Subject: Inspection quadcopter for our solar-farm docks

Hello,

We run unattended docks on large solar farms and need the aircraft for them: a quadcopter drone with a stabilised thermal and daylight camera, which flies out daily and finds faulty panels. We plan on 20,000 a year.

The dock is fixed. Its bay is 800 mm square with 260 mm clear under the lid, and the propellers may stop at any angle. The aircraft lands on a flat pad that charges it by induction. The receiving face must come within 10 mm of the pad, and a full charge may take an hour.

It should hover for 47 minutes in still air without accessories, drawing 190 W on average. Accessories of up to 240 g go on top, on four screws spaced 25 × 14 mm, with a USB-C socket between them. Take-off mass with an accessory is 2.4 kg at most. For gusts we want full thrust of at least 1.8 times the weight at that limit.

IEC TS 62446-3 asks for 30 mm or less per thermal pixel on the panel, and we fly 20 m above. The camera must look from straight down to the horizon and 50° to either side, and keep its picture level when the aircraft leans 35°.

The aircraft works in dust and rain, to IP55. It must repeat its flight lines within 10 cm, notice masts and fences all round, and obey a stop command that does not depend on the flight computer. A technician in gloves must be able to change the battery without tools.

Your maker should be a normal volume electronics and hardware firm, with machining, sheet metal, casting, forging, plastics, rubber, printing, welding and board assembly in house or at suppliers nearby.

Regards,
Fleet Engineering

---

**Thrust and energy from the brief**

At the 2.4 kg limit, 1.8 times the weight is 1.8 × 2.4 × 9.81 = 42 N, or 10.6 N a rotor. I design every rotor, motor seat and arm for 11 N. Hovering 47 minutes at 190 W takes 0.78 × 190 = 148 Wh. I aim at 1.85 kg bare, so 2.09 kg with an accessory.

**Propellers that fit the bay**

Large, slow discs save power, and the bay limits them. With 330 mm propellers on motors 383 mm apart in front and 343 mm behind, the aircraft spans 713 × 672 mm. That leaves 43 mm at each side for landing error. Neighbouring discs pass about 10 mm apart at the closest.

- 381 mm propellers with 10 mm between discs would span 772 mm and leave only 14 mm a side.
- 254 mm propellers raise the ideal hover power from 84 to 110 W. At the same efficiency the total would be about 240 W, which fails the brief.

With 330 mm discs, the electronics take about 29 W and leave 161 W for the rotors. Propeller, motor and driver together must then reach 84 / 161 = 52%.

Each propeller sits directly on an outrunner motor of 380 rpm/V, which gives 0.025 N m per ampere, or 0.25 N m at 10 A. At 11 N the ideal power is 80 W. With a figure of merit of 65% and 6,000 rpm, the torque is 123 / 628 = 0.20 N m. Loaded hover needs about 0.09 N m against 0.12 rated. Thrust pulls the shaft's clip and shim against the lower of two 4 × 9 × 4 bearings, and that bearing against a shoulder in the motor base.

Blades hang on steel pins and swing out as they spin. The hub screws are 10.6 mm apart on clockwise motors and 12 mm on the others, so a propeller cannot go on the wrong motor.

**Rigid arms that lift the rotors over the body**

In plan the discs overlap the corners of the brow and the battery by more than 10 mm, so the blades must pass above the body. The arms therefore rise at 29°. Folding arms would pack smaller, but a docked aircraft is never packed, and each hinge would have to hold 11 N × 140 mm = 1.5 N m without play.

Each arm is a moulded shell with a bonded cover, and it ends in a channel-shaped lug inside the body. At the front arm's outer screw the lug is about 17 × 11 mm with 2 mm walls, and full thrust stresses it to 1,690 × 7.1 / 780 = 15 MPa. Glass-filled nylon, PA6-GF30, breaks at about 100 MPa when moist; fatigue at the notches, creep and heat have still to be worked out. One lug boss sits in a close cup and another in a slot aimed at it, so the arm is located without several tight fits fighting each other.

**A battery through the tail**

Six pouch cells in series give 22.1 V × 6.77 Ah = 150 Wh. Four in series, of the same energy, would draw 1.5 times the current and lose 2.25 times the heat in the same leads.

A battery loaded from above would take the roof, which the satellite antenna and the accessories need. This one slides in from the tail on rails. Bevelled upper edges keep it from entering upside down. Two side buttons move 2.3 mm to free barbs that engage by 1.8 mm, and guide pins lead the contact blades.

The receiving coil sits just above the belly's floor. With the aircraft on its four feet it is about 8 mm above the pad. The charger delivers 10 A.

**A camera head with six eyes**

A 640-pixel thermal core with a 45° lens sees 16.6 m across at 20 m, or 26 mm a pixel. Wide, medium and tele cameras, a rangefinder and an infrared lamp share the head. All six units are screwed to one milled face, which holds their common aim.

Three hollow-shaft motors turn the head directly. A one-sided tilt mount would save a bearing but let the head nod, so a yoke holds both sides. The yoke and head weigh about 0.19 kg. At 12 mN m rated torque, their centre of mass must lie within 12 / 1.9 = 6 mm of the roll axis.

Three silicone dampers carry the gimbal. At an estimated 21 Hz, against 63 turns a second in hover, they should pass about an eighth of the rotors' shake. Two catch screws hold the gimbal if a damper lets go.

**Heat out, water kept out**

A 40 mm fan blows along thirteen fins under the processor. A gasket walls this wet duct off from the boards. The motor drivers' heat goes through an aluminium sheet to a ribbed cooler in each flank, so that board needs no opening. The battery bay breathes through membranes behind grilles.

**What each process asks of the shapes**

At 20,000 a year, moulds pay for the shells.

- **Frame, arms and blades:** PA6-GF30 for stiffness, with 1.5 mm walls in the frame and arms. Slides in the frame's mould form the vents and the battery opening.
- **Top and belly covers:** PC-ABS, 1.3 mm thick.
- **Gimbal links, camera housing and heat sinks:** die-cast A380, with draft. Apart from holes, only seats that set alignment or carry heat are machined.
- **Motor bases and bells:** turned from 6061-T6, because the bearing and shaft seats must be true.
- **Seals:** foam cut on steel-rule dies, or moulded rubber.

Cells, stators, magnets, bearings, gimbal motors, optical units, fan, coil and charger are bought.

**Wires, assembly and service**

Each arm carries three motor wires, two lamp wires and an antenna coax. The head's wires run through the hollow gimbal axes, and stops on pan and tilt keep them from being twisted off. A separate stop circuit pulls one line low and cuts the supply of all four gate drivers.

The frame takes its vents first, then the heat sink with the processor from below. The arms follow, then the battery floor and socket, the deck and the motor board. The gimbal, navigation board and covers come next, then propellers and battery. An arm is held by three or four screws from below, but freeing its soldered leads and its antenna plug means opening both the top and the belly. The memory card is reached through the empty battery bay.

**Check against the brief**

- **Bay:** met. 713 × 672 mm in 800 mm square, and about 232 mm high under 260 mm at the front blade tips, as it stands 5° nose up.
- **Take-off mass:** met. 2.09 kg by design; the piece-by-piece estimate with wires is about 60 g more, so 2.15 kg against 2.4 kg.
- **Thrust:** 44 N against 42 N by calculation; to be tested.
- **47 minutes at 190 W:** missed by the estimate, with no reserve, and to be tested. The extra 60 g would cost about two minutes and raise the draw to 29 + 161 × (1.91 / 1.85)^1.5 = 198 W, so it must come out again before release; the model still has it. Where from has yet to be worked out: the centre frame, 124 g, and the heat sink, 62 g, are the heaviest shaped pieces, but thinner walls need their stiffness proved again, and thinner fins their cooling. Even at 190 W the 150 Wh are gone after 47 minutes, so a reserve needs more cell energy or less draw.
- **Charging gap:** met, 7.6 to 8.5 mm against 10 mm.
- **Charge in an hour:** to be tested. 6.77 Ah at 10 A takes 41 minutes, plus the taper.
- **Accessory mount:** met. The screws are 25 × 14 mm apart. Between them, under the hatch, a sealed USB-C socket of less than 1 g stands on the navigation board, which has USB lines and makes 5 V, 0.5 A for it. Its mouth lies 8.5 mm below the cover's top, and the 16 × 12 mm opening lets the plug's grip through. An accessory takes the hatch's place, so its foot needs the hatch's 0.7 mm recess to press the gasket, which stays on the cover.
- **Thermal pixel:** met on level panels, 26 mm against 30 mm. Seen from 20 m straight above, a panel's slope raises it, to 30 mm at 30°. Steeper panels need the camera tilted partway towards their face, or a lower flight, so we must ask you for the farms' slopes.
- **Camera angles:** met. Tilt reaches 140° down, pan ±65°, roll ±52°; with the aircraft leaning 35°, your views take up to 125°, 59° and 35°.
- **IP55, 10 cm repeatability, the stop command and obstacle sensing:** to be tested. Satellite correction is fitted for the repeatability, and four fisheye cameras and a belly ranging module for the obstacles.
- **Battery change:** no tools needed. Each button should take about 9 N; to be tested in gloves.

Three weak spots remain. The front arm's single outer screw takes about 11 × 167.5 / 13.5 = 136 N at full thrust, more than twice the load of each outer screw at the rear; its lasting hold in the nylon has to be calculated before release. The flank coolers are small, so the drivers' loss and the rib area it needs must be established, and driver temperature needs measuring on a hot day. Short webs in the arm sockets still have sharp inside corners; radii of 0.5 mm, as on the other ribs, have to be worked out where web, boss and wall run together.

design.py (build123d, millimetres) builds the pieces and their assembly, and ends with product, the parts list, where each made piece names the folder of its shop programs. Its other words: bodies: what moves as one, the first standing still; joins: how the copies of a body hold; joints: a tree, each at 0 in the pose drawn; after: joints that move first; holds_by: the pair that keeps a setting, or hand, or load; flexible: thin and springy; stops: copies that meet at the end of a range; springs: their two ends; order: each copy with the way it comes from, and how far; show: about six seconds of the product at work; comes_out: pulls right out; yearly: how many are made in a year; spec: the ratings, loads, sizes and flows of such a product; drives: what moves each axis; tools: tool points with their payload; balances: it walks, flies, swims or balances; harnesses: wires and cables with their ends, holds and runs, cut to length. Part 1 of 4:

FILE: design.py
"""Dock-based inspection quadcopter with a thermal gimbal camera. x: to the aircraft's left, y: aft, z: up; it hovers level."""

import math
from collections import defaultdict, namedtuple
from functools import cache

from build123d import *


# Mouldings and their 2 mm thread-forming screws
DRAFT = 1
GAP = 0.1
FRAME_WALL, COVER_WALL, ARM_WALL, TRAY_T = 1.5, 1.3, 1.5, 1.3
PILOT_D, PILOT_DEPTH, BOSS_D = 1.6, 5.6, 4.2
CLEAR_D, POCKET_D, POCKET_BOSS_D, SEAT_T = 2.3, 4.3, 6.5, 1.3
LONG_PILOT = 6.6
WALL_FILLET, RIB_FILLET = 0.7, 0.5  # inside corners between walls, and at the roots of ribs and bosses

# Seals are drawn free: thickness, and the gap that squeezes it
FOAM_T, FOAM_GAP = 1, 0.7
SINK_FOAM_T, SINK_FOAM_GAP = 1.5, 1
PACK_FOAM_T, PACK_FOAM_GAP = 3, 1.8
SEAM_FOAM_T, SEAM_GAP = 1.5, 0.95
EYE_FOAM_T, EYE_GAP = 2, 1.45
PAD_T, PAD_GAP = 1, 0.75
SEAL_W, BREATHER_D, BREATHER_T = 1.7, 2, 1.2
SEALING_WASHER = (2, 4, 0.4)
SKIRT_INSET, SKIRT_T, SKIRT_DEPTH = 1.8, 0.9, 1.2

# Rotor axes and arms; an arm's sizes count from the top of its pod, x outward
MOTOR_X = {"front": 191.5, "rear": 171.5}
MOTOR_Y = {"front": -170.8, "rear": 170.8}
ARM_SWEEP = {"front": -33, "rear": 43}  # in plan, from straight out
ARM_RISE = 29
ARM_REACH = 140  # in plan, from the body's socket to the motor axis; the joint is upright, not square to the arm
ARM_ROOT = {"front": (8.5, 10.5), "rear": (9.4, 14.5)}  # half width and half height
ARM_TIP = {"front": (7.2, 9.2), "rear": (8.5, 11.5)}
POD_TOP, POD_R, POD_FLOOR, POD_SEAM = 183, 16.5, 2, -11
POD_FILLET = 1  # under the motor seat
MOTOR_SEAT = {"front": Location(), "rear": Location((0, 0, -2), (0, -6, 0))}  # the rear motors lean inward
SHAFT_WELL = (8, 3)
POD_SCREWS = [(-1, 11.8), (-1, -11.8)]
CHANNEL_SCREW = (-132, 3.2)
LEAD_X, LEAD_HOLE, LEAD_BUSH = -10.5, 6.5, (3.5, 7)  # the bush is drawn free
POD_BREATHER_Z = -5.5
FIN = {"front": (-91, -25), "rear": (-77, -22)}  # place along the arm, and height of the tip
FIN_HEIGHT, FIN_ROOT, FIN_TIP, FIN_CAP = 26, (17, 3.6), (8, 2.4), (4.5, 1.6)
LAMP_AT, LAMP_LEAN = (9.3, 0, -20), 42
LENS_SIZE, LENS_T, LAMP_WINDOW = (11, 16), 1.4, (4.6, 11.5)
LUG_WALL, LUG_SEAT_Z, BULKHEAD_X = 2, 91.5, -136.5
LUG_CUP_Z, LUG_CUP_ROOM = 93, 0.6  # each of a lug's bosses stands in a cup of the frame
LUG_PLAN = [(-108, 5.1), (-140, 5.6), (-143, 5.9), (-152, 8.3), (-168.5, 8.9)]  # place and half width
LUG_KEEL = [(-170, 93.3), (-143, 93.3), (-140, 94.2), (-135.6, 99.1), (-131.5, 99.1), (-109, 119)]  # place and height
LUG_BACK = [(-139, 106), (-149, 104.3), (-170, 104.3)]
LUG_SCREWS = {"front": [(-154, 0), (-165, 6), (-165, -6)], "rear": [(-150.5, 4.7), (-150.5, -4.7), (-163, 6), (-163, -6)]}
LUG_PILOT, LUG_BOSS_D, LUG_CLEAR_D, LUG_POCKET_D, LUG_SEAT_T = (1.9, 8.7), 5, 2.9, 5.2, 2  # for 2.5 mm screws
ANTENNA, ANTENNA_X = (44, 6, 0.8), -68

# Body
SEAM_Z, BELLY_SEAM_Z = 100, 27
FLANK, CHEEK_Y, TAIL_Y = 41, -84, 78  # at the belly's seam
BAY_PLAN, BAY_TOP = [(16, -145.5), (33.5, -127), (33.5, -77.5)], 98
VENTS = {"long": (-3.5, 48.5, 72, 5.6, 0), "short": (-3, 94, 56, 5, 3)}  # y, z, length, height, slant
GRILLE_T, MEMBRANE_T, GRILLE_LEDGE, COOLER_TAPER = 0.8, 0.2, 1.2, 0.4
LOUVRE_AT, LOUVRE_SIZE, LOUVRE_OPENING, LOUVRE_SLATS, LOUVRE_PITCH = (21, 58), (18, 56, 1), (12, 40), 7, 6
PORTS, PORT_D, PLUG_D = [(-21.5, 36), (43.5, 36)], 7, 10
CHEEK_BREATHER = (37.5, -84.4, 32)
EYES = [(31, -145.5, 98.9), (25, 64.5, 106.2)]  # on the flange
EYE_D, EYE_FLANGE, EYE_FOOT, EYE_BELOW, EYE_ABOVE = 13, 16.6, 10, 7, 9.5
EYE_SPIGOT, EYE_FLAT, EYE_PLAY = (6.5, 3), 2.5, 0.4  # a flatted spigot locates and clocks each camera
WINDOW = (-27, 27, -69, 50)  # in the floor, for the processor board
GROMMETS, GROMMET_HOLE, POWER_HOLE = [(-35, -25), (34, -69.5)], 6, 7
COVER_SCREWS_BELOW = [(46.5, -93, 99), (50.3, 44.7, 97)]
COVER_SCREWS_ABOVE = [(6.5, -138, 104), (12, 68, 106)]
RTK_Y, RTK_D, RTK_FOOT, RTK_TOP = 43, 41, 117, 145
HATCH_Y, HATCH_Z, HATCH_SIZE, HATCH_T, HATCH_PITCH, HATCH_HOLE = -88, 124, (32, 22), 2, (25, 14), (-8, 8, -6, 6, 3)
COVER_GATE_X, COVER_GATE_D = 12.5, 3.5  # under the hatch, outside its gasket
USB_SIZE, USB_WALL, USB_TONGUE = (9, 3.2, 10), 0.3, (6.7, 0.7, 6.5)  # upright on the navigation board, under the hatch
BEACON_Y, BEACON_Z, BEACON_D = -111, 121.5, 6

# Belly
CHIN_Y, CHIN_R, BELLY_Z, BELLY_RISE = -77.5, 13, 12.7, 6  # BELLY_Z under the middle
FOOT_T = 6.6
FRONT_FOOT = [(-84.7, 31), (-79, -0.3), (-55, 1.8), (-43, 13), (-43, 31)]
REAR_FOOT = [(30, 31), (30, 19), (40, 10.6), (64, 12.2), (70, 22), (70, 31)]
SPUR = (31.3, 70.7, 14)  # its tip stays 1 above the ground that the four feet stand on
GRILLE_SLOTS, GRILLE_PITCH, GRILLE_SLOT = 12, 4.2, 2.2
GRILLE_ROWS = [(-79, -58, 19.2), (-55.5, -35, 19.2), (54, 75.5, 26)]  # from, to, top
BELLY_SCREWS = [(37, -39), (37, -8), (37, 26)]
SENSOR_AT, SENSOR_PITCH, SENSOR_D = (-17.4, -16.5), 9.2, 7

SINK_Z, SINK_T, SINK_RIM, GASKET_W = BELLY_SEAM_Z - SINK_FOAM_GAP, 1.5, 3.8, 3.2
SINK_SCREWS = [(33.5, -58), (33.5, 36)]
FIN_XS, FIN_YS = [4.5 * k for k in range(-6, 7)], (-29, 46)
FAN_X, FAN_Y, FAN_Z, FAN_SIZE, FAN_T, FAN_PITCH = -9.5, -52, 12, 40, 7, 32
HOOD_T, BAFFLE_Y, BAFFLE_NOTCH, BAFFLE_FILLET = 1.3, -30.9, (24, 34, 15.5), 0.35
COIL_Y, COIL_SIZE = 16, (62, 52, 3)
CHARGER_AT, CHARGER_SIZE = (20.5, -54), (18, 33, 9)
SPREADER_T, SPREADER_X, SPREADER_YS, SPREADER_TOP, SPREADER_HOLE = 1, (27.5, 36.9), (-50, -30, 24), 98, 4.5
FET_X, BRIDGE_PAD, COOLER_PAD = 24.5, (6, 14, 2), (46, 3, PAD_T)
CHIP_Y, CHIP_SIZE = 0, (17, 17, 2)
Board = namedtuple("Board", "x0 x1 y0 y1 corner thickness holes hole_d")
MAIN_BOARD, MAIN_Z = Board(-26, 26, -68, 49, 3, 1.2, [(x, y) for x in (22, -22) for y in (-44, 28)], 2.2), 31
MOTOR_BOARD, MOTOR_BOARD_Z = Board(-33, 33, -63, 33, 3, 1.6, [(29, -15), (-29, -15), (29, -59), (-29, -59), (0, 29)], 2.2), 95
NAV_BOARD, NAV_Z = Board(-26, 26, -121, -79, 3, 1, [(x, y) for x in (22, -22) for y in (-117, -83)], 2.2), 104.5
CAMERA_BOARD, CAMERA_BOARD_Y = Board(-23.3, 23.3, -20, 21, 12, 1, [(-14.5, -14), (8, -16.3), (-3, 11)], 1.8), 15
PACK_BOARD, PACK_BOARD_Y = Board(-31, 31, -20, 20, 2, 1.2, [], 0), -45.8
LAMP_BOARD = Board(-5, 5, -6.5, 6.5, 3.5, 0.8, [], 0)
FLOOR_Z, FLOOR_SCREWS, STRUT_SCREW, CARD_WINDOW = 39.5, [(33.5, -47), (33.5, 66)], (0, -72), (-24, 24, 39, 71, 3)
DECK_Z, DECK_RIB, DECK_SCREWS = 90, 1.2, [(42.6, -72), (42.6, 52)]
SOCKET_Y, SOCKET_Z, SOCKET_SIZE, BLADE_PITCH = -57, 56, (32, 8, 13), 3.4
GUIDE_X, GUIDE_PIN = 12.5, (2.6, 7.8)

ARM_PADS = [(29.5, -42), (-29.5, -42), (-29.5, 14), (29.5, 14)]
PACK_PAD_X, PACK_PAD_HOLE, CHARGE_PADS, MOTOR_LINK_X = 2 * BLADE_PITCH, 2.1, (20, -57), -18.5
MAIN_LINK_X, MAIN_LINK_Y, NAV_LINK_X = 14, -64.2, 9
RADIO_SOCKETS = [(21, -54), (-21, -54), (-21, 44), (21, 44)]
EYE_SOCKETS, RTK_SOCKET = [(22, -109), (-22, -109), (22, -92), (-22, -92)], (-10, -82.5)
GIMBAL_SOCKET, PAN_SOCKET, CAMERA_SOCKET, TILT_SOCKET = (-9, -104), (8, -104), (-19.8, 1), (2, 17.6)
KEY_PADS, UFL_H = (-14, 17), 1.25
MOTOR_LINK = ["VSYS", "VSYS", "GND", "GND", "ESC_BUS", "RUN", "SDA", "SCL"]
NAV_LINK = ["VSYS", "VSYS", "GND", "GND", "LINK_P", "LINK_N", "USB_P", "USB_N", "NAV_BUS", "GIMBAL_BUS"]
HEAD_LINK = ["VHEAD", "GND", "GIMBAL_BUS", "VIDEO_P", "GND", "VIDEO_N", "GND"]
TILT_LINK, ROLL_LINK, PAN_LINK = ([supply, "GND", "GIMBAL_BUS"] for supply in ("VTILT", "VROLL", "VPAN"))
CHARGE_LINK = ["CHARGE", "GND", "SDA", "SCL"]
BELLY_LINK = ["+5V", "FAN", "+5V", "GND", "DOWN_P", "DOWN_N"]

# Battery
PACK_Z, PACK_SEAM, PACK_WALL = (43, 89.5), 63, 1.3
PACK_X, PACK_Y = 35.7, (-52.5, 85)
PACK_BEVEL, MOUTH_BEVEL, MOUTH_LEAD = 4, 4.6, 0.5  # only the upper edges are bevelled, so that the pack won't enter upside down
RAIL_PLAY, SEATED_PLAY = 0.4, 0.1
BAY_MOUTH, LAND_Y, LAND_W, CATCH_Y = (-PACK_X - 0.5, PACK_X + 0.5, PACK_Z[0] - 0.4, PACK_Z[1] + 0.4, 2), 79.2, 2.4, 76
GRIP_X, GRIP_Y, GRIP_Z = 39, (LAND_Y + PACK_FOAM_GAP, 100), (40, 92.5)
PACK_LEG = (31.7, 96.5, 27)
CELL, CELL_Y, CELLS, CELL_TAB_X = (64, 110, 6.4), -43, 6, 24
CELL_TAB, TAB_SLOT = (7, 0.8, 1.5), (8.2, 1)  # the tab is folded double
CUSHION, END_PAD, END_WALL_Y = (58, 104, 3), (44, 36, 2), 69.2  # the cushions let the stack swell by a tenth
BOOT_SIZE, BOOT_WALL = (14, 19, 7), 1
BOOT_RIM, BUTTON = 4.8, (6.4, 11.4)  # a sloping web between rim and button folds as it is pressed
LATCH_X, LATCH_Y, LATCH_H, LATCH_TRAVEL = (32.7, GRIP_X + BOOT_SIZE[2] - BOOT_WALL), (84, 95), 15.7, 2.3
BARB_X, BARB_Y, BARB_H, BARB_RAMP, STEM_D = 38, (68.6, CATCH_Y - 0.1), 8, 20, 3.1
TONGUE_Y, TONGUE, TONGUE_RIB_X = 77, (5.6, 1.3), 13
KEY_D = 9
NOTCH_DRAFT = 3  # the mould's halves shut on each other along the edges of the case's openings

# Rotor motor 2611, from its seat
MOTOR_D, BASE_T, TUBE_D, TUBE_TOP, TUBE_BORE = 31, 3, 12, 15.8, 7.8
BEARING, BEARING_PLAY = (4, 9, 4), 0.02  # 684, with room for retaining compound
MOTOR_PCD, MOTOR_THREAD = 17, 2.5
STATOR_D, STATOR_Z, SLOTS, POLES = 26, (4.5, 15.5), 12, 14
AIR_GAP, CAN_BORE, CAN_Z = 0.25, 29, (3.5, 18.2)
BELL_Z, PROP_SEAT_D, PROP_SEAT_Z, BELL_BORE = (17, 19), 19, 21, 3.97
BELL_HUB_D, BELL_SKIRT, CAN_PRESS = 5.6, 1.2, 0.05
MOTOR_LIMITER, LIMITER_HEAD, LIMITER_BORE, LIMITER_PRESS = 4, (6, 1), 2.6, 0.04  # steel sleeves carry the screws' preload past the nylon
SHAFT_Z, SHIM_T, CLIP = (-2.2, 23), 0.8, (3.2, 7, 0.6)  # DIN 6799

# Propeller 1364
PROP_R, PROP_PITCH = 165, 163
PIVOT_R, PIVOT_D, PIVOT_LENGTH = 11, 3, 7
HUB_SCREW_Y = {1: 6, -1: 5.3}  # by hand of rotation, so that a propeller fits only its own motors
HUB_LIMITER, HUB_BOSS_D = 3.5, 5.8
HUB_T, HUB_SPACE, ROOT_D, ROOT_T, WASHER_T = 2.6, 3.7, 10, 3, 0.5
BLADE_ROWS = [(19, 7.4, 2.6), (24, 9.4, 2.6), (33, 18, 2.5), (46, 27, 2.4), (64, 30, 2.2), (90, 27, 1.9), (118, 22, 1.6), (142, 17, 1.3), (157, 12, 1.1), (PROP_R, 5, 1)]  # radius, chord, thickness
ROOT_LENGTH = 10.8
PROP_ANGLES = [90, 0, 60, 90]  # from the arms

# Gimbal, from the middle of the head
HEAD_AT, PAN_Y = (0, -135, 41), 4
HEAD_ROWS = [(-23, 23.5, -20, 16, 6), (-11, 27, -30, 30.5, 12), (13, 26.3, -29.3, 29.8, 12), (26, 22, -17, 17, 8)]  # y, half width, bottom, top, corner
HEAD_SEAM, HEAD_WALL, BEZEL_WALL, HEAD_PAD = -10, 1.3, 2.2, 27.5
OPTICS = {  # window: x, z, width, height, corner
    "wide": (-9.6, 20.3, 18, 12.2, 7), "lamp": (12, 22, 16, 7, 2),
    "tele": (-9.6, 6, 21, 13.5, 2.5), "medium": (13.3, 6.6, 14, 14, 6.9),
    "ranger": (-9.6, -10.6, 23, 12, 2.5), "thermal": (13.8, -10.4, 14.6, 14.6, 7.2),
}
Module = namedtuple("Module", "z body shoulder lens front")
MODULES = {  # height of the axis, size of the body, y of its shoulder, size of the lens, y of its front
    "wide": Module(21.3, (14, 12), -8, (7, 7), -13.3), "lamp": Module(22, (10, 11), -7, (4.6, 4.6), -13.3),
    "tele": Module(6, (18, 15), -11.5, (17.4, 12.4), -20.3), "medium": Module(6.6, (14, 13), -12, (12, 12), -20.3),
    "ranger": Module(-10.6, (23, 11.2), -13, (10, 10), -20.3), "thermal": Module(-10.4, (17.4, 17.4), -10, (14, 14), -20.3),
}
HOOD_Y, WINDOW_LEDGE, WINDOW_RIM = -13.5, 0.9, (0.9, 0.4)  # the wide camera's pane stands upright at the back of an arched hood
BENCH, BENCH_Y = (-23.4, 23.4, -27, 27.3, 9), (10, 11.8)
BENCH_SCREWS, BENCH_PEGS, PEG_D = [(21, 19.3), (-21, 19.3), (0, -23.8)], [(9, -23.8), (-9, -23.8)], 2
MODULE_PILOT, MODULE_SCREW_INSET, TOP_PLUG_Z = (5, 3.6), 2.2, 17.5
IMAGE_CHIP_AT, IMAGE_CHIP = (2, -2), (11, 11, 1)
GLASS_SUNK, GLASS_T = 0.5, 0.7
WINDOW_DRAFT, LAMP_SEAT_Y = 2, -15.5
HEAD_GROOVES, GROOVE_PITCH = 8, 4.2
BEZEL_POSTS, BEZEL_POST_Y = [(20.5, -22.5), (-20.5, -22.5), (1.6, 24.6)], 11.5
PAN_RANGE, ROLL_RANGE, TILT_RANGE = (-65, 65), (-52, 52), (-140, 113)  # just past its range the yoke meets the pan arm
STOP_SCREW, PAN_STOP_R, TILT_PEG, TILT_GROOVE = (2, 12), 23.8, (2.4, 2.2), (3, 2)  # they keep the wires from being twisted off
GIMBAL_D, GIMBAL_T, GIMBAL_PCD, GIMBAL_BORE, GIMBAL_THREAD = 23, 8.5, 16, 4, 1.6
IDLER_BEARING, IDLER_MOUTH, IDLER_GAP, ACCESS_D = (6, 10, 3), 8, 0.5, 3.4  # MR106
AXIS_PILOT, BASE_PILOT_DEPTH, BUSH_BORE, BUSH_PRESS, BUSH_PLAY = (10, 1), 0.6, 8.2, 0.09, 0.04
LINK_W, LINK_DEPTH, LINK_WALL, LINK_COVER, LINK_DRAFT, CUP_D = 14, 5.3, 1.4, 1, 3, 24
YOKE_Y, YOKE_R, PAN_ARM_Z, PAN_ARM_R = 34, 21, 37.6, 24
HUB_COUNTERBORE, LINK_BOSS_D = (3.9, 2.2), 6  # DIN 974
SEAT_STOCK, SEAT_END = 0.25, 12.5
CLAMP_SIZE, CLAMP_BORE = (11.3, 4.3, 3), 1.7
PLATE_T, PLATE_PLAN = 1.2, [(16, -143.2), (29, -129.4), (29, -99)]
DAMPERS = [(14.5, -138), (-14.5, -138), (0, -111)]  # evenly about the gimbal's centre of mass
DAMPER_NECK, DAMPER_BORE, DAMPER_BALL, DAMPER_WALL, DAMPER_BEAD = 5, 3.4, 9, 0.6, (7.6, 1.8)
CATCHES, CATCH_HOLE, CATCH_DROP, CATCH_WASHER = [(16.5, -120)], 7, 1.5, (2.2, 9, 0.8)
PAN_LEAD_HOLE = (10, -124.5, 2.5)

SLOPE = math.tan(math.radians(ARM_RISE))
ARMS = [("front", 1), ("front", -1), ("rear", -1), ("rear", 1)]  # front left, front right, rear right, rear left
SIDES = (1, -1)
UP = (Align.CENTER, Align.CENTER, Align.MIN)
ROOT_X = FOAM_GAP - ARM_REACH
FLOOR_TOP = BELLY_SEAM_Z + FRAME_WALL
YOKE_X = HEAD_PAD + GIMBAL_T
PAN_ARM_Y = YOKE_Y + LINK_DEPTH + GIMBAL_T
PLATE_Z = HEAD_AT[2] + PAN_ARM_Z + LINK_DEPTH + GIMBAL_T
PAN_AXIS_Y = HEAD_AT[1] + PAN_Y
PACK_BOARD_Z = sum(PACK_Z) / 2
CELL_ZS = [PACK_BOARD_Z + (k - CELLS / 2) * CELL[2] for k in range(CELLS)]
CATCH_Z = PLATE_Z - CATCH_DROP
DECK_TOP = DECK_Z + TRAY_T
LAMP_FACE = Plane(Location(LAMP_AT, (0, 180 - LAMP_LEAN, 0)))
Bore = namedtuple("Bore", "at along d depth kind", defaults=["plain"])  # kind: plain, flat, tapped or reamed

# Control nets of the sculpted skins, left half. The frame: columns from the belly's seam upward, nose to tail.
FRAME_COLUMNS = [
    *[[(x, CHEEK_Y, 27), (x, -87, 45), (x, -90, 64), (x, -92, 81)] for x in (0, 13, 19, 35)],
    [(FLANK, CHEEK_Y, 27), (41.3, -87, 45), (41.6, -90, 64), (41.8, -94, 79)],
    [(FLANK, -78, 27), (41.3, -80, 45), (41.6, -83, 61), (42.5, -91, 85), (43, -98, 100)],
    [(FLANK, -68, 27), (41.3, -69, 44), (41.6, -70, 58)],
    [(FLANK, -55, 27), (41.3, -55, 45), (41.6, -55, 62), (41.9, -53, 82), (42.2, -53, 100)],
    *[[(FLANK, y, 27), (41.3, y, 45), (41.6, y, 62), (41.9, y, 82), (42.2, y, 100)] for y in (-38, 20)],
    [(FLANK, 32, 27), (41.3, 32, 45), (41.6, 34, 62), (41.9, 31, 82), (42.2, 31, 100)],
    [(FLANK, 52, 27), (41.3, 52, 44), (41.6, 52, 57)],
    [(FLANK, 70, 27), (41.3, 70, 45), (41.6, 67, 62), (41.9, 67, 82), (42.2, 68, 100)],
    *[[(x + k * 0.3 * (x == FLANK), TAIL_Y + k * 0.3, z) for k, z in enumerate((27, 45, 62, 82, 100))] for x in (FLANK, 35, 0)],
]
SOCKET_COLUMN = {"front": 5, "rear": 10}
BROW_ROWS = [  # from the seam down and in to the middle
    [(42, -116, 100), (41.5, -114, 89), (41, -110, 81), (33, -110, 81), (19, -110, 83), (13, -110, 83), (0, -110, 83)],
    [(42, -139, 100), (41.3, -138, 91), (39, -135, 83), (27, -135, 83), (19, -135, 89), (13, -135, 91), (0, -135, 91)],
    [(42.5, -151, 100), (42.2, -151, 90), (37, -157, 86), (24, -157, 86), (19, -150, 91), (13, -150, 91), (0, -150, 91)],
]
BROW_EDGE = [(37.2, -157.3, 100), (24, -157.3, 100), (19, -151, 100), (13, -151, 100), (0, -151, 100)]
# The top cover over each point of the seam: foot of the shoulder, shoulder, and the height of the ridge.
COVER_COLUMNS = [
    [(0, -150, 102), (0, -140, 106), None], [(13, -150, 102), (12, -140, 106), None], [(19, -150, 102), (21, -142, 105), None],
    [(25, -156.5, 102), (27, -149, 103), None], [(36, -156.5, 102), (33, -149, 103), None], [(41.5, -150, 102), (35, -146, 103), None],
    [(41.5, -139, 104), (34, -134, 108), 112], [(41.5, -116, 109), (33, -116, 117), 120], [(41.5, -98, 109), (33, -98, 120), 123],
    [(41, -75, 110), (33, -76, 122), 124], [(41, -53, 106), (31, -55, 118), 122], [(41, -38, 103), (29, -36, 113), 118],
    [(41, 20, 103), (29, 16, 112), 116], [(41, 31, 104), (29, 31, 112), 116], [(40, 50, 107), (29, 50, 112), 116],
    [(40, 68, 106), (30, 62, 112), 115], [(41, 78, 105), (31, 70, 111), 113], [(34, 78, 105), (24, 73, 110), None], [(0, 78, 105), (0, 73, 111), None],
]
# The sockets' rings, from the flank outward: distance inside the mouth, shift across, half width, depth, height.
SOCKET_RINGS = {"front": [(19, -1, 14, 23, 8.5), (8, 0, 9.6, 15.3, 8.6)], "rear": [(19, -0.5, 14, 27, 8.5), (8, 0, 10, 18.3, 10.5)]}
LOWER_SECTION = [(-1, 0), (-0.98, 0.5), (-0.68, 0.96), (0, 1.02), (0.68, 0.96), (0.98, 0.5), (1, 0)]
UPPER_SECTION = [(-1, 0), (-0.94, 0.82), (0, 1.09), (0.94, 0.82), (1, 0)]
ARM_SECTION = [(1.04, 0.9), (0, 1.05), (-1.04, 0.9), (-1.04, -0.9), (0, -1.05), (1.04, -0.9)]


def tan(degrees):
    return math.tan(math.radians(degrees))


def paired(points):
    """Each point and its mirror image on the right side."""
    return [(side * p[0], *p[1:]) for p in points for side in SIDES]


def whole(half):
    """The outline whose left half is given."""
    return half + [(-x, y) for x, y in half[::-1]]


def on_circle(d, count=3, first=0):
    return [(d / 2 * math.cos(a), d / 2 * math.sin(a)) for a in (math.radians(first + 360 * k / count) for k in range(count))]


def outline(points, corner=0):
    face = Face(Wire.make_polygon([(*p, 0) for p in points]))
    return face.fillet_2d(corner, face.vertices()) if corner > 0 else face


def oblong(x0, x1, y0, y1, corner=0, grow=0):
    return outline([(x0 - grow, y0 - grow), (x1 + grow, y0 - grow), (x1 + grow, y1 + grow), (x0 - grow, y1 + grow)], corner and corner + grow)


def grown(points, grow):
    """An anticlockwise polygon with each side moved out by grow."""
    out = []
    for a, b, c in zip(points[-1:] + points, points, points[1:] + points[:1]):
        m, n = (Vector(q[1] - p[1], p[0] - q[0]).normalized() for p, q in ((a, b), (b, c)))
        out.append(tuple(Vector(b) + (m + n) * (grow / (1 + m.dot(n))))[:2])
    return out


def prism(face, start, end, plane=Plane.XY):
    return Solid.extrude(plane.offset(start) * face, plane.z_dir * (end - start))


def ruled(sections, plane=Plane.XY):
    """A solid with straight sides through (height, face) sections."""
    return Solid.make_loft([(plane.offset(z) * face).outer_wire() for z, face in sections], ruled=True)


def block(x0, x1, y0, y1, root, tip, corner=0, draft=DRAFT, plane=Plane.XY):
    """A drafted pad, rib or pocket that has its size at the tip and grows toward the root."""
    return ruled([(root, oblong(x0, x1, y0, y1, corner, abs(tip - root) * tan(draft))), (tip, oblong(x0, x1, y0, y1, corner))], plane)


def pad(x, y, size, root, tip, corner=0, draft=DRAFT, plane=Plane.XY):
    return block(x - size[0] / 2, x + size[0] / 2, y - size[1] / 2, y + size[1] / 2, root, tip, corner, draft, plane)


def post(x, y, d, root, tip, draft=0.6, plane=Plane.XY):
    """A drafted boss or cored hole, d across at its tip."""
    height, stand = abs(tip - root), Plane(plane.from_local_coords((x, y, root)), z_dir=plane.z_dir * (tip - root))
    return Solid.make_cone(d / 2 + height * tan(draft), d / 2, height, stand) if draft else Solid.make_cylinder(d / 2, height, stand)


def pilot(x, y, z, way, depth=PILOT_DEPTH):
    """The cored hole for a thread-forming screw that enters at z."""
    return post(x, y, PILOT_D, z - way * 0.2, z + way * depth, 0)


def screw_pocket(x, y, z, way, depth=30):
    """Head pocket and clearance hole for a screw that leaves the piece at z."""
    seat = z - way * SEAT_T
    return [post(x, y, POCKET_D, seat - way * depth, seat), post(x, y, CLEAR_D, seat - way, z + way * 0.2, 0)]


def drilled(bores):
    """What drills take out; a tapped hole has 0.8 of core hole beyond its thread."""
    tools = []
    for bore in bores:
        r, end = bore.d / 2, bore.depth
        if bore.kind == "tapped":
            tip = [(0.8 * r, end), (0.8 * r, end + 0.8), (0, end + 0.8 + 0.48 * r)]
        else:
            tip = [(0, end + 0.6 * r * (bore.kind != "flat"))]
        tools.append(Plane(bore.at, z_dir=bore.along) * turned([(0, 0), (r, 0), (r, end), *tip]))
    return tools


def turned(profile, corner=0):
    """A solid of revolution about z, from (radius, height) points."""
    return Solid.revolve(Plane.XZ * outline(profile, corner), 360, Axis.Z)


def ring(bore, outside, z0, z1):
    return turned([(bore / 2, z0), (outside / 2, z0), (outside / 2, z1), (bore / 2, z1)])


def cut(*tools):
    """Takes solids, or lists of them, out of the piece that is being built."""
    add([solid for tool in tools for solid in (tool if isinstance(tool, list) else [tool])], mode=Mode.SUBTRACT)


def within(skin, solids):
    return [part for solid in solids for part in (solid & skin).solids()]


def inside_corners(shape):
    """The edges at which two faces meet in a sharp inside corner."""
    sides = defaultdict(list)
    for face in shape.faces():
        for edge in face.edges():
            sides[edge].append((face, edge))

    def hollow(one, other):
        (face, edge), middle = one, one[1] @ 0.5
        return face.normal_at(middle).cross(other[0].normal_at(middle)).dot(edge % 0.5) < -0.5

    return ShapeList(edge for edge, pair in sides.items() if len(pair) == 2 and hollow(*pair))


def at_level(edges, z):
    return ShapeList(edge for edge in edges if all(abs((edge @ t).Z - z) < 0.01 for t in (0, 0.5, 1)))


def round_about(edges, places, reach):
    return ShapeList(edge for edge in edges if any(math.dist(tuple(edge @ 0.5)[:2], at[:2]) < reach for at in places))


def gasket(section, thickness=FOAM_T):
    with BuildPart() as foam:
        extrude(section, thickness, (0, 0, 1), clean=False)
    return foam.part


def rim(opening, width):
    return oblong(*opening, width) - oblong(*opening)


def end_of_wall(skin, room, plane):
    """The faces with which the wall between a skin and its room ends in a plane."""
    return ShapeList(plane.location.inverse() * face for face in (skin - room).faces().filter_by(plane) if plane.contains(face.center(), 0.01))


def strip(*rows):
    """The quads between rows of control points."""
    return [(a[k], a[k + 1], b[k + 1], b[k]) for a, b in zip(rows, rows[1:]) for k in range(min(len(a), len(b)) - 1)]


def both_sides(quads):
    return quads + [tuple((-x, y, z) for x, y, z in quad[::-1]) for quad in quads]


def corners(quad):
    return [quad[k:] + quad[:k] for k in range(4)]


def facing_out(quads):
    """The quads, all wound the same way as the first."""
    done, rest, edges = [quads[0]], quads[1:], {c[:2] for c in corners(quads[0])}
    while rest:
        quad = next(q for q in rest if any(c[:2] in edges or c[1::-1] in edges for c in corners(q)))
        rest.remove(quad)
        done.append(quad[::-1] if any(c[:2] in edges for c in corners(quad)) else quad)
        edges |= {c[:2] for c in corners(done[-1])}
    return done


def sculpt(quads, ends, wall=0):
    """A smooth solid over a control net (one bicubic patch a quad), wall further in. ends: (plane, shift) of each flat face that closes it."""
    quads = facing_out(quads)
    fans = defaultdict(list)
    for corner in (c for quad in quads for c in corners(quad)):
        fans[corner[0]].append(corner)
    edges = {c[:2] for fan in fans.values() for c in fan}
    onward = {a: b for a, b in edges if (b, a) not in edges}
    back = {b: a for a, b in onward.items()}
    lies_on = lambda v, plane: abs((Vector(v) - plane.origin).dot(plane.z_dir)) < 1e-4
    net = {}
    for v, fan in fans.items():
        normals = [(Vector(c[1]) - Vector(v)).cross(Vector(c[3]) - Vector(v)).normalized() for c in fan]
        normal = sum(normals, Vector()).normalized()
        rules = [(normal, -wall * len(fan) / sum(n.dot(normal) for n in normals))]
        rules += [(plane.z_dir, shift) for plane, shift in ends if v in onward and lies_on(v, plane)]
        move = Vector()
        for way, amount in rules * 30:
            move += way * (amount - move.dot(way))
        net[v] = Vector(v) + move

    def inner(c):
        n = max(2 * len(fans[c[0]]), 4) if c[0] in onward else len(fans[c[0]])
        return (net[c[0]] * n + (net[c[1]] + net[c[3]]) * 2 + net[c[2]]) / (n + 5)

    def along(a, b):
        beside = [inner(c) for c in fans[a] if b in (c[1], c[3])]
        return (beside[0] + beside[1]) / 2 if len(beside) == 2 else (net[a] * 2 + net[b]) / 3

    def at(v):
        if v in onward:
            return net[v] if len(fans[v]) == 1 else (net[back[v]] + net[v] * 4 + net[onward[v]]) / 6
        return sum(map(inner, fans[v]), Vector()) / len(fans[v])

    faces = []
    for a, b, c, d in quads:
        ia, ib, ic, id_ = map(inner, corners((a, b, c, d)))
        faces.append(Face.make_bezier_surface([[at(a), along(a, d), along(d, a), at(d)], [along(a, b), ia, id_, along(d, c)], [along(b, a), ib, ic, along(c, d)], [at(b), along(b, c), along(c, b), at(c)]]))
    for plane, _ in ends:
        border = {a: b for a, b in sorted(onward.items()) if lies_on(a, plane) and lies_on(b, plane)}
        curves = [Edge.make_bezier(at(a), along(a, b), along(b, a), at(b)) for a, b in border.items()]
        starts = [at(a) for a in border if a not in border.values()]
        curves += [Edge.make_line(at(b), min(starts, key=lambda p: (p - at(b)).length)) for b in border.values() if b not in border]
        faces.append(Face(Wire.combine(curves)[0]))
    return Solid(Shell(faces)).fix()


def arm_place(kind, side=1):
    """An arm's frame: origin on top of the pod, x outward."""
    return Location((side * MOTOR_X[kind], MOTOR_Y[kind], POD_TOP), (0, 0, ARM_SWEEP[kind] if side > 0 else 180 - ARM_SWEEP[kind]))


def at_socket(kind, inside, across, z, side=1):
    """A point of the body, from the mouth of an arm's socket."""
    return tuple((arm_place(kind, side) * Pos(-ARM_REACH - inside, across, z - POD_TOP)).position)


def mouths(shift):
    return [(Plane(at_socket(kind, 0, 0, SEAM_Z, side), z_dir=arm_place(kind, side).x_axis.direction), shift) for kind, side in ARMS]


def socket_rings(kind, upper):
    width, height = ARM_ROOT[kind]
    rings = SOCKET_RINGS[kind] + [(0, 0, width, height, height)]
    section = UPPER_SECTION if upper else LOWER_SECTION
    return [[at_socket(kind, inside, shift + a * half, SEAM_Z + b * (up if upper else -down)) for a, b in section] for inside, shift, half, down, up in rings]


@cache
def frame_skin(wall=0):
    columns = FRAME_COLUMNS
    quads = strip(*columns[::-1])
    for kind, k in SOCKET_COLUMN.items():
        quads += strip(columns[k][:1:-1] + [columns[k + 1][2]] + columns[k + 2][2:], *socket_rings(kind, False))
    quads += strip([columns[5][4]] + [c[3] for c in columns[5::-1]], *BROW_ROWS)
    quads += strip(BROW_ROWS[-1][1:], [BROW_ROWS[-1][0]] + BROW_EDGE)
    return sculpt(both_sides(quads), [(Plane.XY.offset(SEAM_Z), wall / 3), (Plane.XY.offset(BELLY_SEAM_Z), wall), *mouths(wall / 3)], wall)


@cache
def cover_skin(wall=0):
    seam = BROW_EDGE[::-1] + [row[0] for row in BROW_ROWS[::-1]] + [c[4] if len(c) > 4 else None for c in FRAME_COLUMNS[5:]]
    columns = [[shoulder, foot] + [edge] * bool(edge) for edge, (foot, shoulder, _) in zip(seam, COVER_COLUMNS)]
    quads = strip(*columns)
    for kind, k in SOCKET_COLUMN.items():
        a, b, c = columns[k + 3:k + 6]
        quads += strip([a[2], a[1], b[1], c[1], c[2]], *socket_rings(kind, True))
    top = [c[0] for c in columns]
    ridge = [(0, shoulder[1], z) for _, shoulder, z in COVER_COLUMNS if z]
    quads += [tuple(top[2:6]), (top[1], top[2], top[5], top[6])] + strip([top[1], *top[6:-1]], [top[0], *ridge, top[-1]])
    return sculpt(both_sides(quads), [(Plane.XY.offset(SEAM_Z), -wall / 3), *mouths(wall / 3)], wall)


def arm_z(x):
    """Height of an arm's centre line."""
    return SEAM_Z - POD_TOP + (x + ARM_REACH) * SLOPE


@cache
def arm_skin(kind, wall=0):
    def octagon(r, heights):  # a control octagon stands 1.108 times as far out as its circle
        return [(1.108 * r * math.cos(k * math.pi / 4), 1.108 * r * math.sin(k * math.pi / 4), heights[min(k, 8 - k)]) for k in (*range(8), 0)]

    def seated(points):
        return [(x, y, z + seat.origin.Z - x * seat.z_dir.X / seat.z_dir.Z) for x, y, z in points]

    def section(x, flare=(0, 0)):
        t = -x / ARM_REACH
        w, h = (tip + (root - tip) * t + more for tip, root, more in zip(ARM_TIP[kind], ARM_ROOT[kind], flare))
        return [(x, a * w, arm_z(x) + b * h) for a, b in ARM_SECTION + ARM_SECTION[:1]]

    deep, seat = ARM_TIP[kind][1] - ARM_TIP["front"][1], Plane(MOTOR_SEAT[kind])
    top, neck = seated(octagon(POD_R - 0.3, [0] * 5)), seated(octagon(POD_R - 0.1, [-5, -5, -5, -4 + deep / 2, -3 + deep / 2]))
    waist, keel = octagon(POD_R + 0.4, [-15, -15, -16, -20 - deep / 2, -23 - deep]), octagon(9, [-28, -25.5, -22.5, -21.5, -21.5 - deep / 3])
    quads = strip(neck, top) + strip(waist[:4], neck[:4]) + strip(waist[5:], neck[5:]) + strip(keel, waist)
    quads += [(keel[k - 1], keel[k], keel[k + 1], (0, 0, -22.5)) for k in (1, 3, 5, 7)]
    quads += strip(neck[3:6] + waist[5:2:-1] + [neck[3]], section(-21, (0.2, 0.2 - 0.7 * deep)), section(-30), section(-80), section(ROOT_X))
    solid = sculpt(quads, [(seat, -wall * POD_FLOOR / ARM_WALL), (Plane.YZ.offset(ROOT_X), -wall / 3)], wall)
    return solid.split(LAMP_FACE.offset(-wall), Keep.BOTTOM)


# ---------------------------------------------------------------- Body


def flank_plane(y, z, slant=0, side=1):
    """On the flank's outside: x aft, z outward."""
    lean = math.radians(0.95)
    return Plane((side * (FLANK + (z - BELLY_SEAM_Z) * math.tan(lean)), y, z), (0, 1, 0), (side * math.cos(lean), 0, -math.sin(lean))).location * Rot(0, 0, side * slant)


def gimbal_bay(grow=0):
    lean = (BAY_TOP + grow - 20) * tan(0.6)
    bay = ruled([(z, outline(grown(whole(BAY_PLAN), grow + out), 3 + grow + out)) for z, out in ((20, lean), (BAY_TOP + grow, 0))])
    return bay.fillet(WALL_FILLET + grow, at_level(bay.edges(), BAY_TOP + grow))


def vent_outline(kind, grow=0):
    _, _, length, high, _ = VENTS[kind]
    return oblong(-length / 2, length / 2, -high / 2, high / 2, 1.5, grow)


def vent_place(kind, side):
    y, z, _, _, slant = VENTS[kind]
    return flank_plane(y, z, slant, side)


def vent_seat(kind):
    """The long slot has a ledge for its membrane and grille, the short one a taper for its cooler."""
    if kind == "long":
        return [prism(vent_outline(kind), -GRILLE_T - MEMBRANE_T, 4), prism(vent_outline(kind, -GRILLE_LEDGE), -2.2, 0)]
    return [ruled([(z, vent_outline(kind, z * COOLER_TAPER / FRAME_WALL)) for z in (-2.2, 2)])]


def louvre_place(side):
    """On the gimbal bay's back wall: y up, z outward."""
    x, z = LOUVRE_AT
    return Plane((side * x, BAY_PLAN[-1][1] + (BAY_TOP - z) * tan(0.6), z), (1, 0, 0), (0, -1, -tan(0.6)))


def bay_mouth(grow=0):
    _, x, low, high, corner = BAY_MOUTH
    bevelled = outline(grown(whole([(x + 5, low - 5), (x + 5, high - MOUTH_BEVEL - 5), (x - MOUTH_BEVEL - 5, high + 5)]), grow))
    return (oblong(-x, x, low, high, corner, grow) & bevelled).face()


def eye_spigot(grow=0):
    return (Face(Wire.make_circle(EYE_SPIGOT[0] / 2 + grow)) & oblong(-9, 9, -9, EYE_FLAT + grow)).face()


def eye_seat(x, y, z, root):
    """The tube that a fisheye stands on, and its flatted bore."""
    top = z - EYE_BELOW
    return post(x, y, EYE_FOOT - 0.8, root, top) - Pos(x, y) * ruled([(root, eye_spigot(GAP / 2 - (top - root) * tan(0.6))), (top, eye_spigot(GAP / 2))])


def lug_cups(bosses):
    """The first boss sits in a close cup, which locates the arm; the last in a slot that points at it, which clocks it; the others have room all round."""
    close, wide, aim = (LUG_BOSS_D + GAP) / 2, (LUG_BOSS_D + LUG_CUP_ROOM) / 2, Vector(bosses[0]) - Vector(bosses[-1])
    flare = [(0, LUG_SEAT_Z), (0.02, LUG_CUP_Z - 0.3), (0.42, LUG_CUP_Z + 0.1)]
    cup = lambda r: turned([(0, flare[0][1]), *[(r + out, z) for out, z in flare], (0, flare[-1][1])])
    slot = ruled([(z, oblong(-wide, wide, -close, close, close - 0.2, out)) for out, z in flare], Plane(bosses[-1], aim, (0, 0, 1)))
    return [Pos(bosses[0]) * cup(close), *[Pos(at) * cup(wide) for at in bosses[1:-1]], slot]


BAY_FLOOR_SCREWS = paired(FLOOR_SCREWS) + [STRUT_SCREW]
LUG_BOSSES = [[at_socket(kind, -ARM_REACH - x, y, 0, side)[:2] for x, y in LUG_SCREWS[kind]] for kind, side in ARMS]
ARM_SCREWS = [at for bosses in LUG_BOSSES for at in bosses]
CHEEK_BORES = [Bore((x, y - 2.8, z), (0, 1, 0), BREATHER_D, 5) for x, y, z in paired([CHEEK_BREATHER])]


@cache
def frame_moulding():
    core = frame_skin(FRAME_WALL / 2)
    ceiling = BAY_TOP + FRAME_WALL / 2
    floor_screws = paired(BELLY_SCREWS + SINK_SCREWS)
    room = (frame_skin(FRAME_WALL) - gimbal_bay(FRAME_WALL)).solid()
    webs = [(pad(x, 0, (1.2, 24), 55 - POD_TOP, LUG_CUP_Z - 0.5 - POD_TOP, 0, 0.5, Plane(arm_place(kind, side))), y == 0) for kind, side in ARMS for x, y in dict(LUG_SCREWS[kind]).items()]
    nose_posts = [(x, y, NAV_Z) for x, y in NAV_BOARD.holes] + paired(COVER_SCREWS_ABOVE[:1])
    with BuildPart() as frame:
        add(frame_skin() - gimbal_bay())
        add(prism(oblong(*BAY_MOUTH, LAND_W), -LAND_Y, 2 - CATCH_Y, Plane.XZ))  # flat land for the battery's gasket
        cut(room.fillet(WALL_FILLET, at_level(room.edges(), FLOOR_TOP)))
        fillet(inside_corners(frame.part).filter_by(lambda edge: edge.center().Y < BAY_PLAN[-1][1] - FRAME_WALL), RIB_FILLET)  # where the gimbal bay meets the brow
        # Webs and bosses in the arm sockets and the brow, and a square catch for each of the battery's barbs
        add(within(core, [web.fillet(0.4, web.edges().group_by(Axis.Z)[-1]) for web, lone in webs if lone]))  # a web that bears a lone boss is blended into the wall
        fillet(inside_corners(frame.part).filter_by(lambda edge: abs(edge.center().X) > FLANK), RIB_FILLET)
        add(within(core, [web for web, lone in webs if not lone] + [pad(x, y, (5, 4), BELLY_SEAM_Z, PACK_SEAM + BARB_H / 2 + 1, 0, 0.5) for x, y in paired([(BARB_X, CATCH_Y + 2)])]))
        add(within(core, [post(x, y, LUG_POCKET_D + 2.4, 55, LUG_CUP_Z) for x, y in ARM_SCREWS]
                   + [post(x, y, POCKET_BOSS_D, 55, z) for x, y, z in paired(COVER_SCREWS_BELOW)]
                   + [post(x, y, BOSS_D, 40, DECK_Z, 0.5) for x, y in paired(DECK_SCREWS)]
                   + [eye_seat(*eye, 80) for eye in paired(EYES[:1])]))
        # Bosses on the floor and on the gimbal bay's ceiling
        add([post(x, y, BOSS_D, FLOOR_TOP - 0.5, FLOOR_Z) for x, y in BAY_FLOOR_SCREWS]
            + [post(x, y, BOSS_D, ceiling, CATCH_Z) for x, y in paired(CATCHES)]
            + [post(x, y, BOSS_D, FLOOR_TOP - 0.5, BELLY_SEAM_Z + LONG_PILOT + 1.2) for x, y in paired(SINK_SCREWS)]
            + [pad(x + math.copysign(0.6, x), y, (BOSS_D + 1.2, BOSS_D), FLOOR_TOP - 0.5, BELLY_SEAM_Z + LONG_PILOT + 1.2, 0.6) for x, y in paired(BELLY_SCREWS)]
            + [post(x, y, BOSS_D, ceiling, z) for x, y, z in nose_posts])
        cut(*[screw_pocket(x, y, z, 1, 40) for x, y, z in paired(COVER_SCREWS_BELOW)],
            *[[post(x, y, LUG_POCKET_D, 55, LUG_SEAT_Z - LUG_SEAT_T), post(x, y, LUG_CLEAR_D, LUG_SEAT_Z - LUG_SEAT_T - 1, LUG_SEAT_Z + 1, 0)] for x, y in ARM_SCREWS],
            *[lug_cups(bosses) for bosses in LUG_BOSSES],
            [pilot(x, y, DECK_Z, -1, 9) for x, y in paired(DECK_SCREWS)],
            [pilot(x, y, FLOOR_Z, -1, 8) for x, y in BAY_FLOOR_SCREWS],
            [pilot(x, y, CATCH_Z, 1, LONG_PILOT) for x, y in paired(CATCHES)],
            [pilot(x, y, BELLY_SEAM_Z, 1, LONG_PILOT) for x, y in floor_screws],
            [pilot(x, y, z, -1, z - BAY_TOP - 0.8) for x, y, z in nose_posts],
            [post(x, y, d, BELLY_SEAM_Z - 1, FLOOR_TOP + 0.2, 0) for (x, y), d in zip(GROMMETS, (GROMMET_HOLE, POWER_HOLE))],
            [post(x, y, DAMPER_NECK, BAY_TOP - 1, SEAM_Z, 0) for x, y in DAMPERS],
            post(0, PAN_AXIS_Y, GROMMET_HOLE, BAY_TOP - 1, SEAM_Z, 0), post(*PAN_LEAD_HOLE, BAY_TOP - 1, SEAM_Z, 0),
            prism(oblong(*WINDOW, 4), BELLY_SEAM_Z - 1, FLOOR_TOP + 0.2))
        # Battery opening, vents and ports, formed by slides
        cut(ruled([(-LAND_Y - GAP, bay_mouth(MOUTH_LEAD)), (1 - LAND_Y, bay_mouth()), (3 - TAIL_Y, bay_mouth())], Plane.XZ),
            [vent_place(kind, side) * tool for kind in VENTS for side in SIDES for tool in vent_seat(kind)],
            [pad(0, 0, LOUVRE_OPENING, 1, -2, 2, 0, louvre_place(side)) for side in SIDES],
            [flank_plane(y, z, 0, side) * post(0, 0, PORT_D, -2.2, 1, 0) for y, z in PORTS for side in SIDES])
    return frame.part


def make_centre_frame():
    with BuildPart() as frame:
        add(frame_moulding())
        cut(drilled(CHEEK_BORES))
    return frame.part


def seam_gasket(axis, end):
    """The strip under the top cover that lies at that end of the axis. It runs the wall's whole length, so that its ends are pressed into the arms' root gaskets."""
    return gasket(end_of_wall(frame_skin(), frame_skin(SEAL_W), Plane.XY.offset(SEAM_Z)).sort_by(axis)[end], SEAM_FOAM_T)


def make_nose_gasket():
    return seam_gasket(Axis.Y, 0)


def make_flank_gasket():
    return seam_gasket(Axis.X, -1)


def make_tail_gasket():
    return seam_gasket(Axis.Y, -1)


def make_battery_gasket():
    return gasket(rim(BAY_MOUTH, LAND_W), PACK_FOAM_T)


HATCH_SCREWS = [(x, HATCH_Y + y) for x, y in paired([(HATCH_PITCH[0] / 2, s * HATCH_PITCH[1] / 2) for s in SIDES])]


@cache
def cover_form(wall=0):
    """The top cover with its level pads for the RTK cap, the hatch and the beacon."""
    hatch = (HATCH_SIZE[0] + 3 - 2 * wall, HATCH_SIZE[1] + 3 - 2 * wall)
    return cover_skin(wall).fuse(post(0, RTK_Y, RTK_D + 0.6 - 2 * wall, 108, RTK_FOOT - wall, 5),
                                 pad(0, HATCH_Y, hatch, 114, HATCH_Z - wall, 5.5 - wall, 12),
                                 post(0, BEACON_Y, BEACON_D + 5 - 2 * wall, 114, BEACON_Z - wall, 12))


def cover_skirt():
    """A rib that hangs inside the frame's wall along flanks, nose and tail: it backs the gasket and locates and stiffens the cover."""
    def wall(points):
        line = [Vector(rim_at(*p)) for p in points]
        normals = [Vector(0, 0, 1).cross(b - a).normalized() for a, b in zip(line[:1] + line, line[1:] + line[-1:])]
        side = lambda inset: [tuple(p + n * inset)[:2] for p, n in zip(line, normals)]
        return ruled([(SEAM_Z - SKIRT_DEPTH + up, outline(side(SKIRT_INSET - up * tan(0.6)) + side(SKIRT_INSET + SKIRT_T + up * tan(0.6))[::-1])) for up in (0, 14)])

    seam = frame_skin().faces().sort_by(Axis.Z)[-1].outer_wire()
    rim_at = lambda x, y: seam.closest_points(Vertex(x, y, SEAM_Z))[0]
    flank = wall([(FLANK + 2, y) for y in range(-48, 25, 8)])
    return [flank, flank.mirror(Plane.YZ), wall([(x, BROW_EDGE[-1][1]) for x in range(-18, 19, 6)]), wall([(x, TAIL_Y + 1) for x in range(32, -33, -8)])]

def make_top_cover():
    core, skirt = cover_form(COVER_WALL / 2), cover_skirt()
    below, above = paired(COVER_SCREWS_BELOW), paired(COVER_SCREWS_ABOVE)
    with BuildPart() as cover:
        add(cover_form().split(Plane.XY.offset(SEAM_Z + SEAM_GAP), Keep.TOP))
        cut(cover_form(COVER_WALL))
        add(within(core, [post(x, y, BOSS_D, 125, SEAM_Z + 1) for x, y, _ in below]
                   + [pad(x, y, size, 125, SEAM_Z + 2, 0, 0.5) for x, y, _ in below for size in ((14, 0.95), (0.95, 8.6))]
                   + [post(x, y, POCKET_BOSS_D, 125, z) for x, y, z in above]
                   + [post(x, y, EYE_FLANGE + 0.2, z + 10, z + EYE_GAP) for x, y, z in paired(EYES)]
                   + skirt))
        add([post(x, y, BOSS_D - 0.2, SEAM_Z + 1.4, z) for x, y, z in below]
            + [post(x, y, BOSS_D, HATCH_Z - 0.6, HATCH_Z - LONG_PILOT - 1) for x, y in HATCH_SCREWS]
            + [rib.split(Plane.XY.offset(SEAM_Z + 0.6), Keep.BOTTOM) for rib in skirt]
            + [post(x, y, EYE_D + 3, z + EYE_GAP + 1.2, z + 4.6, 6) for x, y, z in paired(EYES)]
            + [Pos(0, RTK_Y) * ring(RTK_D - 5.4, RTK_D - 3, RTK_FOOT - 0.5, RTK_FOOT + 2)])
        cut(*[screw_pocket(x, y, z, -1, 10) for x, y, z in above],
            [pilot(x, y, z, 1) for x, y, z in below],
            [pilot(x, y, HATCH_Z, -1, LONG_PILOT) for x, y in HATCH_SCREWS],
            [post(x, y, EYE_D + 2 * EYE_PLAY, z + 12, z) for x, y, z in paired(EYES)],
            post(0, RTK_Y, 6, RTK_FOOT - 3, RTK_FOOT + 1, 0),
            post(0, BEACON_Y, BEACON_D + 0.2, BEACON_Z - 3, BEACON_Z + 1, 0),
            Pos(0, HATCH_Y) * prism(oblong(*HATCH_HOLE), HATCH_Z - 3, HATCH_Z + 1))
    return cover.part


def belly_z(y):
    return BELLY_Z + y * tan(BELLY_RISE)


@cache
def belly_form(wall=0):
    """The belly's tub and its four feet, reaching above the seam."""
    def between_flanks(profile, inner, edge):
        leaning = lambda x, way: Plane((x, 0, BELLY_SEAM_Z), z_dir=(way, 0, -tan(DRAFT)))
        solid = prism(profile, -50, 50, Plane.YZ).split(leaning(FLANK - wall, 1), Keep.BOTTOM).split(leaning(inner + wall, -1), Keep.BOTTOM)
        sides = solid.faces().sort_by(Axis.X)
        return solid.fillet(edge - wall, [e for face in (sides[0], sides[-1]) for e in face.edges() if e.bounding_box().min.Z < BELLY_SEAM_Z + 1])

    def side_view(points, radii):
        points = grown(points, -wall)
        face = outline(points)
        for point, radius in zip(points[1:], radii):
            face = face.fillet_2d(radius - wall, [face.vertices().sort_by_distance((*point, 0))[0]])
        return face

    tub = [(CHIN_Y - 0.2, 33), (CHIN_Y + 0.4, belly_z(CHIN_Y + 0.4)), (TAIL_Y - 0.2, belly_z(TAIL_Y - 0.2)), (TAIL_Y + 0.2, 33)]
    feet = [between_flanks(side_view(foot, [3.5] * (len(foot) - 2)), FLANK - FOOT_T, 2.2) for foot in (FRONT_FOOT, REAR_FOOT)]
    return between_flanks(side_view(tub, (CHIN_R, 5.5)), -FLANK, 3.2).fuse(*feet, *[foot.mirror(Plane.YZ) for foot in feet]).clean()


def make_belly_cover():
    with BuildPart() as belly:
        add(belly_form().split(Plane.XY.offset(BELLY_SEAM_Z), Keep.BOTTOM))
        cut(belly_form(COVER_WALL))
        add(within(belly_form(COVER_WALL / 2), [post(x, y, POCKET_BOSS_D, 0, BELLY_SEAM_Z) for x, y in paired(BELLY_SCREWS)]))
        fillet(round_about(inside_corners(belly.part), paired(BELLY_SCREWS), POCKET_BOSS_D), RIB_FILLET)
        add([post(x, y, 2, belly_z(y) + 0.6, z, 10) for x, y, z in paired([SPUR])])
        # A baffle behind the fan parts its intake from the fins; the hood's mouth and the coil's leads pass over it
        baffle = pad(0, BAFFLE_Y, (2 * FLANK, 1.2), 0, BELLY_SEAM_Z - 0.4, 0, 0.5)
        gaps = [(FAN_X - FAN_SIZE / 2, FAN_X + FAN_SIZE / 2, FAN_Z + 2), BAFFLE_NOTCH, (WINDOW[0] - SINK_RIM - 0.3, WINDOW[1] + SINK_RIM + 0.3, SINK_UNDER - 0.2)]
        add(within(belly_form(COVER_WALL / 2), [baffle.cut(*[block(x0, x1, BAFFLE_Y - 2, BAFFLE_Y + 2, 30, z) for x0, x1, z in gaps])]))
        fillet(inside_corners(belly.part).filter_by_position(Axis.Y, BAFFLE_Y - 1.5, BAFFLE_Y + 1.5), BAFFLE_FILLET)
        cut([flank_plane(FRONT_FOOT[-1][0] + 1, 20, 0, side) * Box(0.6, 16, 0.6, mode=Mode.PRIVATE).solid() for side in SIDES])  # seam behind each front foot
        cut(*[screw_pocket(x, y, BELLY_SEAM_Z, 1) for x, y in paired(BELLY_SCREWS)])
        for y0, y1, top in GRILLE_ROWS:
            with BuildSketch():
                with Locations((0, (y0 + y1) / 2)), GridLocations(GRILLE_PITCH, 0, GRILLE_SLOTS, 1):
                    SlotOverall(y1 - y0, GRILLE_SLOT, rotation=90)
            extrude(amount=top, mode=Mode.SUBTRACT)
        with BuildSketch():
            with Locations(SENSOR_AT), GridLocations(SENSOR_PITCH, 0, 2, 1):
                Circle(SENSOR_D / 2 + 0.2)
        extrude(amount=BELLY_SEAM_Z - 1, mode=Mode.SUBTRACT)
    return belly.part


def rtk_form(wall=0):
    cap = post(0, 0, RTK_D - 3 - 2 * wall, -wall, RTK_TOP - RTK_FOOT - wall, 3)
    return cap.fillet(5 - wall, cap.edges().sort_by(Axis.Z)[-1:])


def make_rtk_cap():
    with BuildPart() as cap:
        add(rtk_form())
        cut(rtk_form(COVER_WALL))
    return cap.part


def make_hatch():
    with BuildPart() as hatch:
        with BuildSketch():
            RectangleRounded(*HATCH_SIZE, 4)
        extrude(amount=HATCH_T)
        chamfer(hatch.edges().group_by(Axis.Z)[-1], 0.5)
        cut(prism(oblong(*HATCH_HOLE, SEAL_W + 0.5), 0, FOAM_GAP))
        with BuildSketch():  # a relief over the scar of the cover's sprue, either way round
            SlotCenterToCenter(2 * COVER_GATE_X, COVER_GATE_D + 1)
        extrude(amount=FOAM_GAP, mode=Mode.SUBTRACT)
        with BuildSketch(Plane.XY.offset(FOAM_GAP)):
            add(oblong(*HATCH_HOLE, -0.2))
            add(oblong(*HATCH_HOLE, -1.3), mode=Mode.SUBTRACT)
        extrude(amount=-2.2)
        with GridLocations(*HATCH_PITCH, 2, 2):
            Hole(CLEAR_D / 2)
    return hatch.part


def make_hatch_gasket():
    return gasket(rim(HATCH_HOLE, SEAL_W))


def make_beacon_lens():
    r = BEACON_D / 2
    with BuildPart() as lens:
        with BuildSketch(Plane.XZ):
            with BuildLine():
                Polyline((0, 2.6), (0, 1), (r - 1.3, 0.6), (r - 1.2, -2.5), (r - 0.1, -2.5), (r, 0), (r + 1.6, 0), (r + 1.6, 0.8))
                TangentArc((0, 2.6), (r + 1.6, 0.8), tangent=(1, 0))
            make_face()
        revolve()
    return lens.part


def make_long_grille():
    _, _, length, high, _ = VENTS["long"]
    with BuildPart() as grille:
        with BuildSketch():
            add(vent_outline("long", -GAP / 2))
            with GridLocations(8.6, 0, round(length / 9), 1):
                SlotOverall(7, high - 3.2, mode=Mode.SUBTRACT)
        extrude(amount=GRILLE_T)
    return grille.part


def make_long_membrane():
    return gasket(vent_outline("long", -GAP / 2), MEMBRANE_T)


COOLER_DEPTH = vent_place("short", 1).position.X - SPREADER_X[1] - PAD_GAP


def make_flank_cooler():
    """A ribbed casting in the short slot, closed behind: it gives the bridges' heat to the rotors' wash."""
    _, _, length, high, _ = VENTS["short"]
    seat = lambda z: z * COOLER_TAPER / FRAME_WALL - 0.02
    with BuildPart() as cooler:
        add(ruled([(z, vent_outline("short", grow)) for z, grow in ((-COOLER_DEPTH, seat(-FRAME_WALL) - GAP), (-FRAME_WALL, seat(-FRAME_WALL)), (0, seat(0)))]))
        cut([pad(k * (length - 3.5) / 7, 0, (5.9, high - 3), 0.2, 1.3 - COOLER_DEPTH, 0.8, 4) for k in range(-3, 4)])
    return cooler.part


def make_bay_louvre():
    with BuildPart() as louvre:
        with BuildSketch():
            RectangleRounded(*LOUVRE_SIZE[:2], 3)
            with GridLocations(0, LOUVRE_PITCH, 1, LOUVRE_SLATS):
                SlotOverall(LOUVRE_OPENING[0], 3, mode=Mode.SUBTRACT)
        extrude(amount=LOUVRE_SIZE[2])
        add([pad(0, (k - LOUVRE_SLATS / 2) * LOUVRE_PITCH, (LOUVRE_SIZE[0] - 3, 0.9), 0.5, LOUVRE_SIZE[2] + 0.8) for k in range(LOUVRE_SLATS + 1)])
    return louvre.part


def make_port_plug():
    r = PORT_D / 2 + 0.2
    with BuildPart() as plug:
        add(turned([(0, 0.8), (0, -0.4), (r - 1.2, -0.4), (r - 1.2, -2.8), (r - 0.4, -2.8), (r + 0.4, -1.9), (r + 0.4, -FRAME_WALL - 0.1), (r, -FRAME_WALL - 0.1), (r, 0), (PLUG_D / 2, 0), (PLUG_D / 2 - 0.4, 0.8)]))
    return plug.part


def pack_side(z):
    """Half width of the battery's drafted case."""
    return PACK_X - abs(z - PACK_SEAM) * tan(0.7)
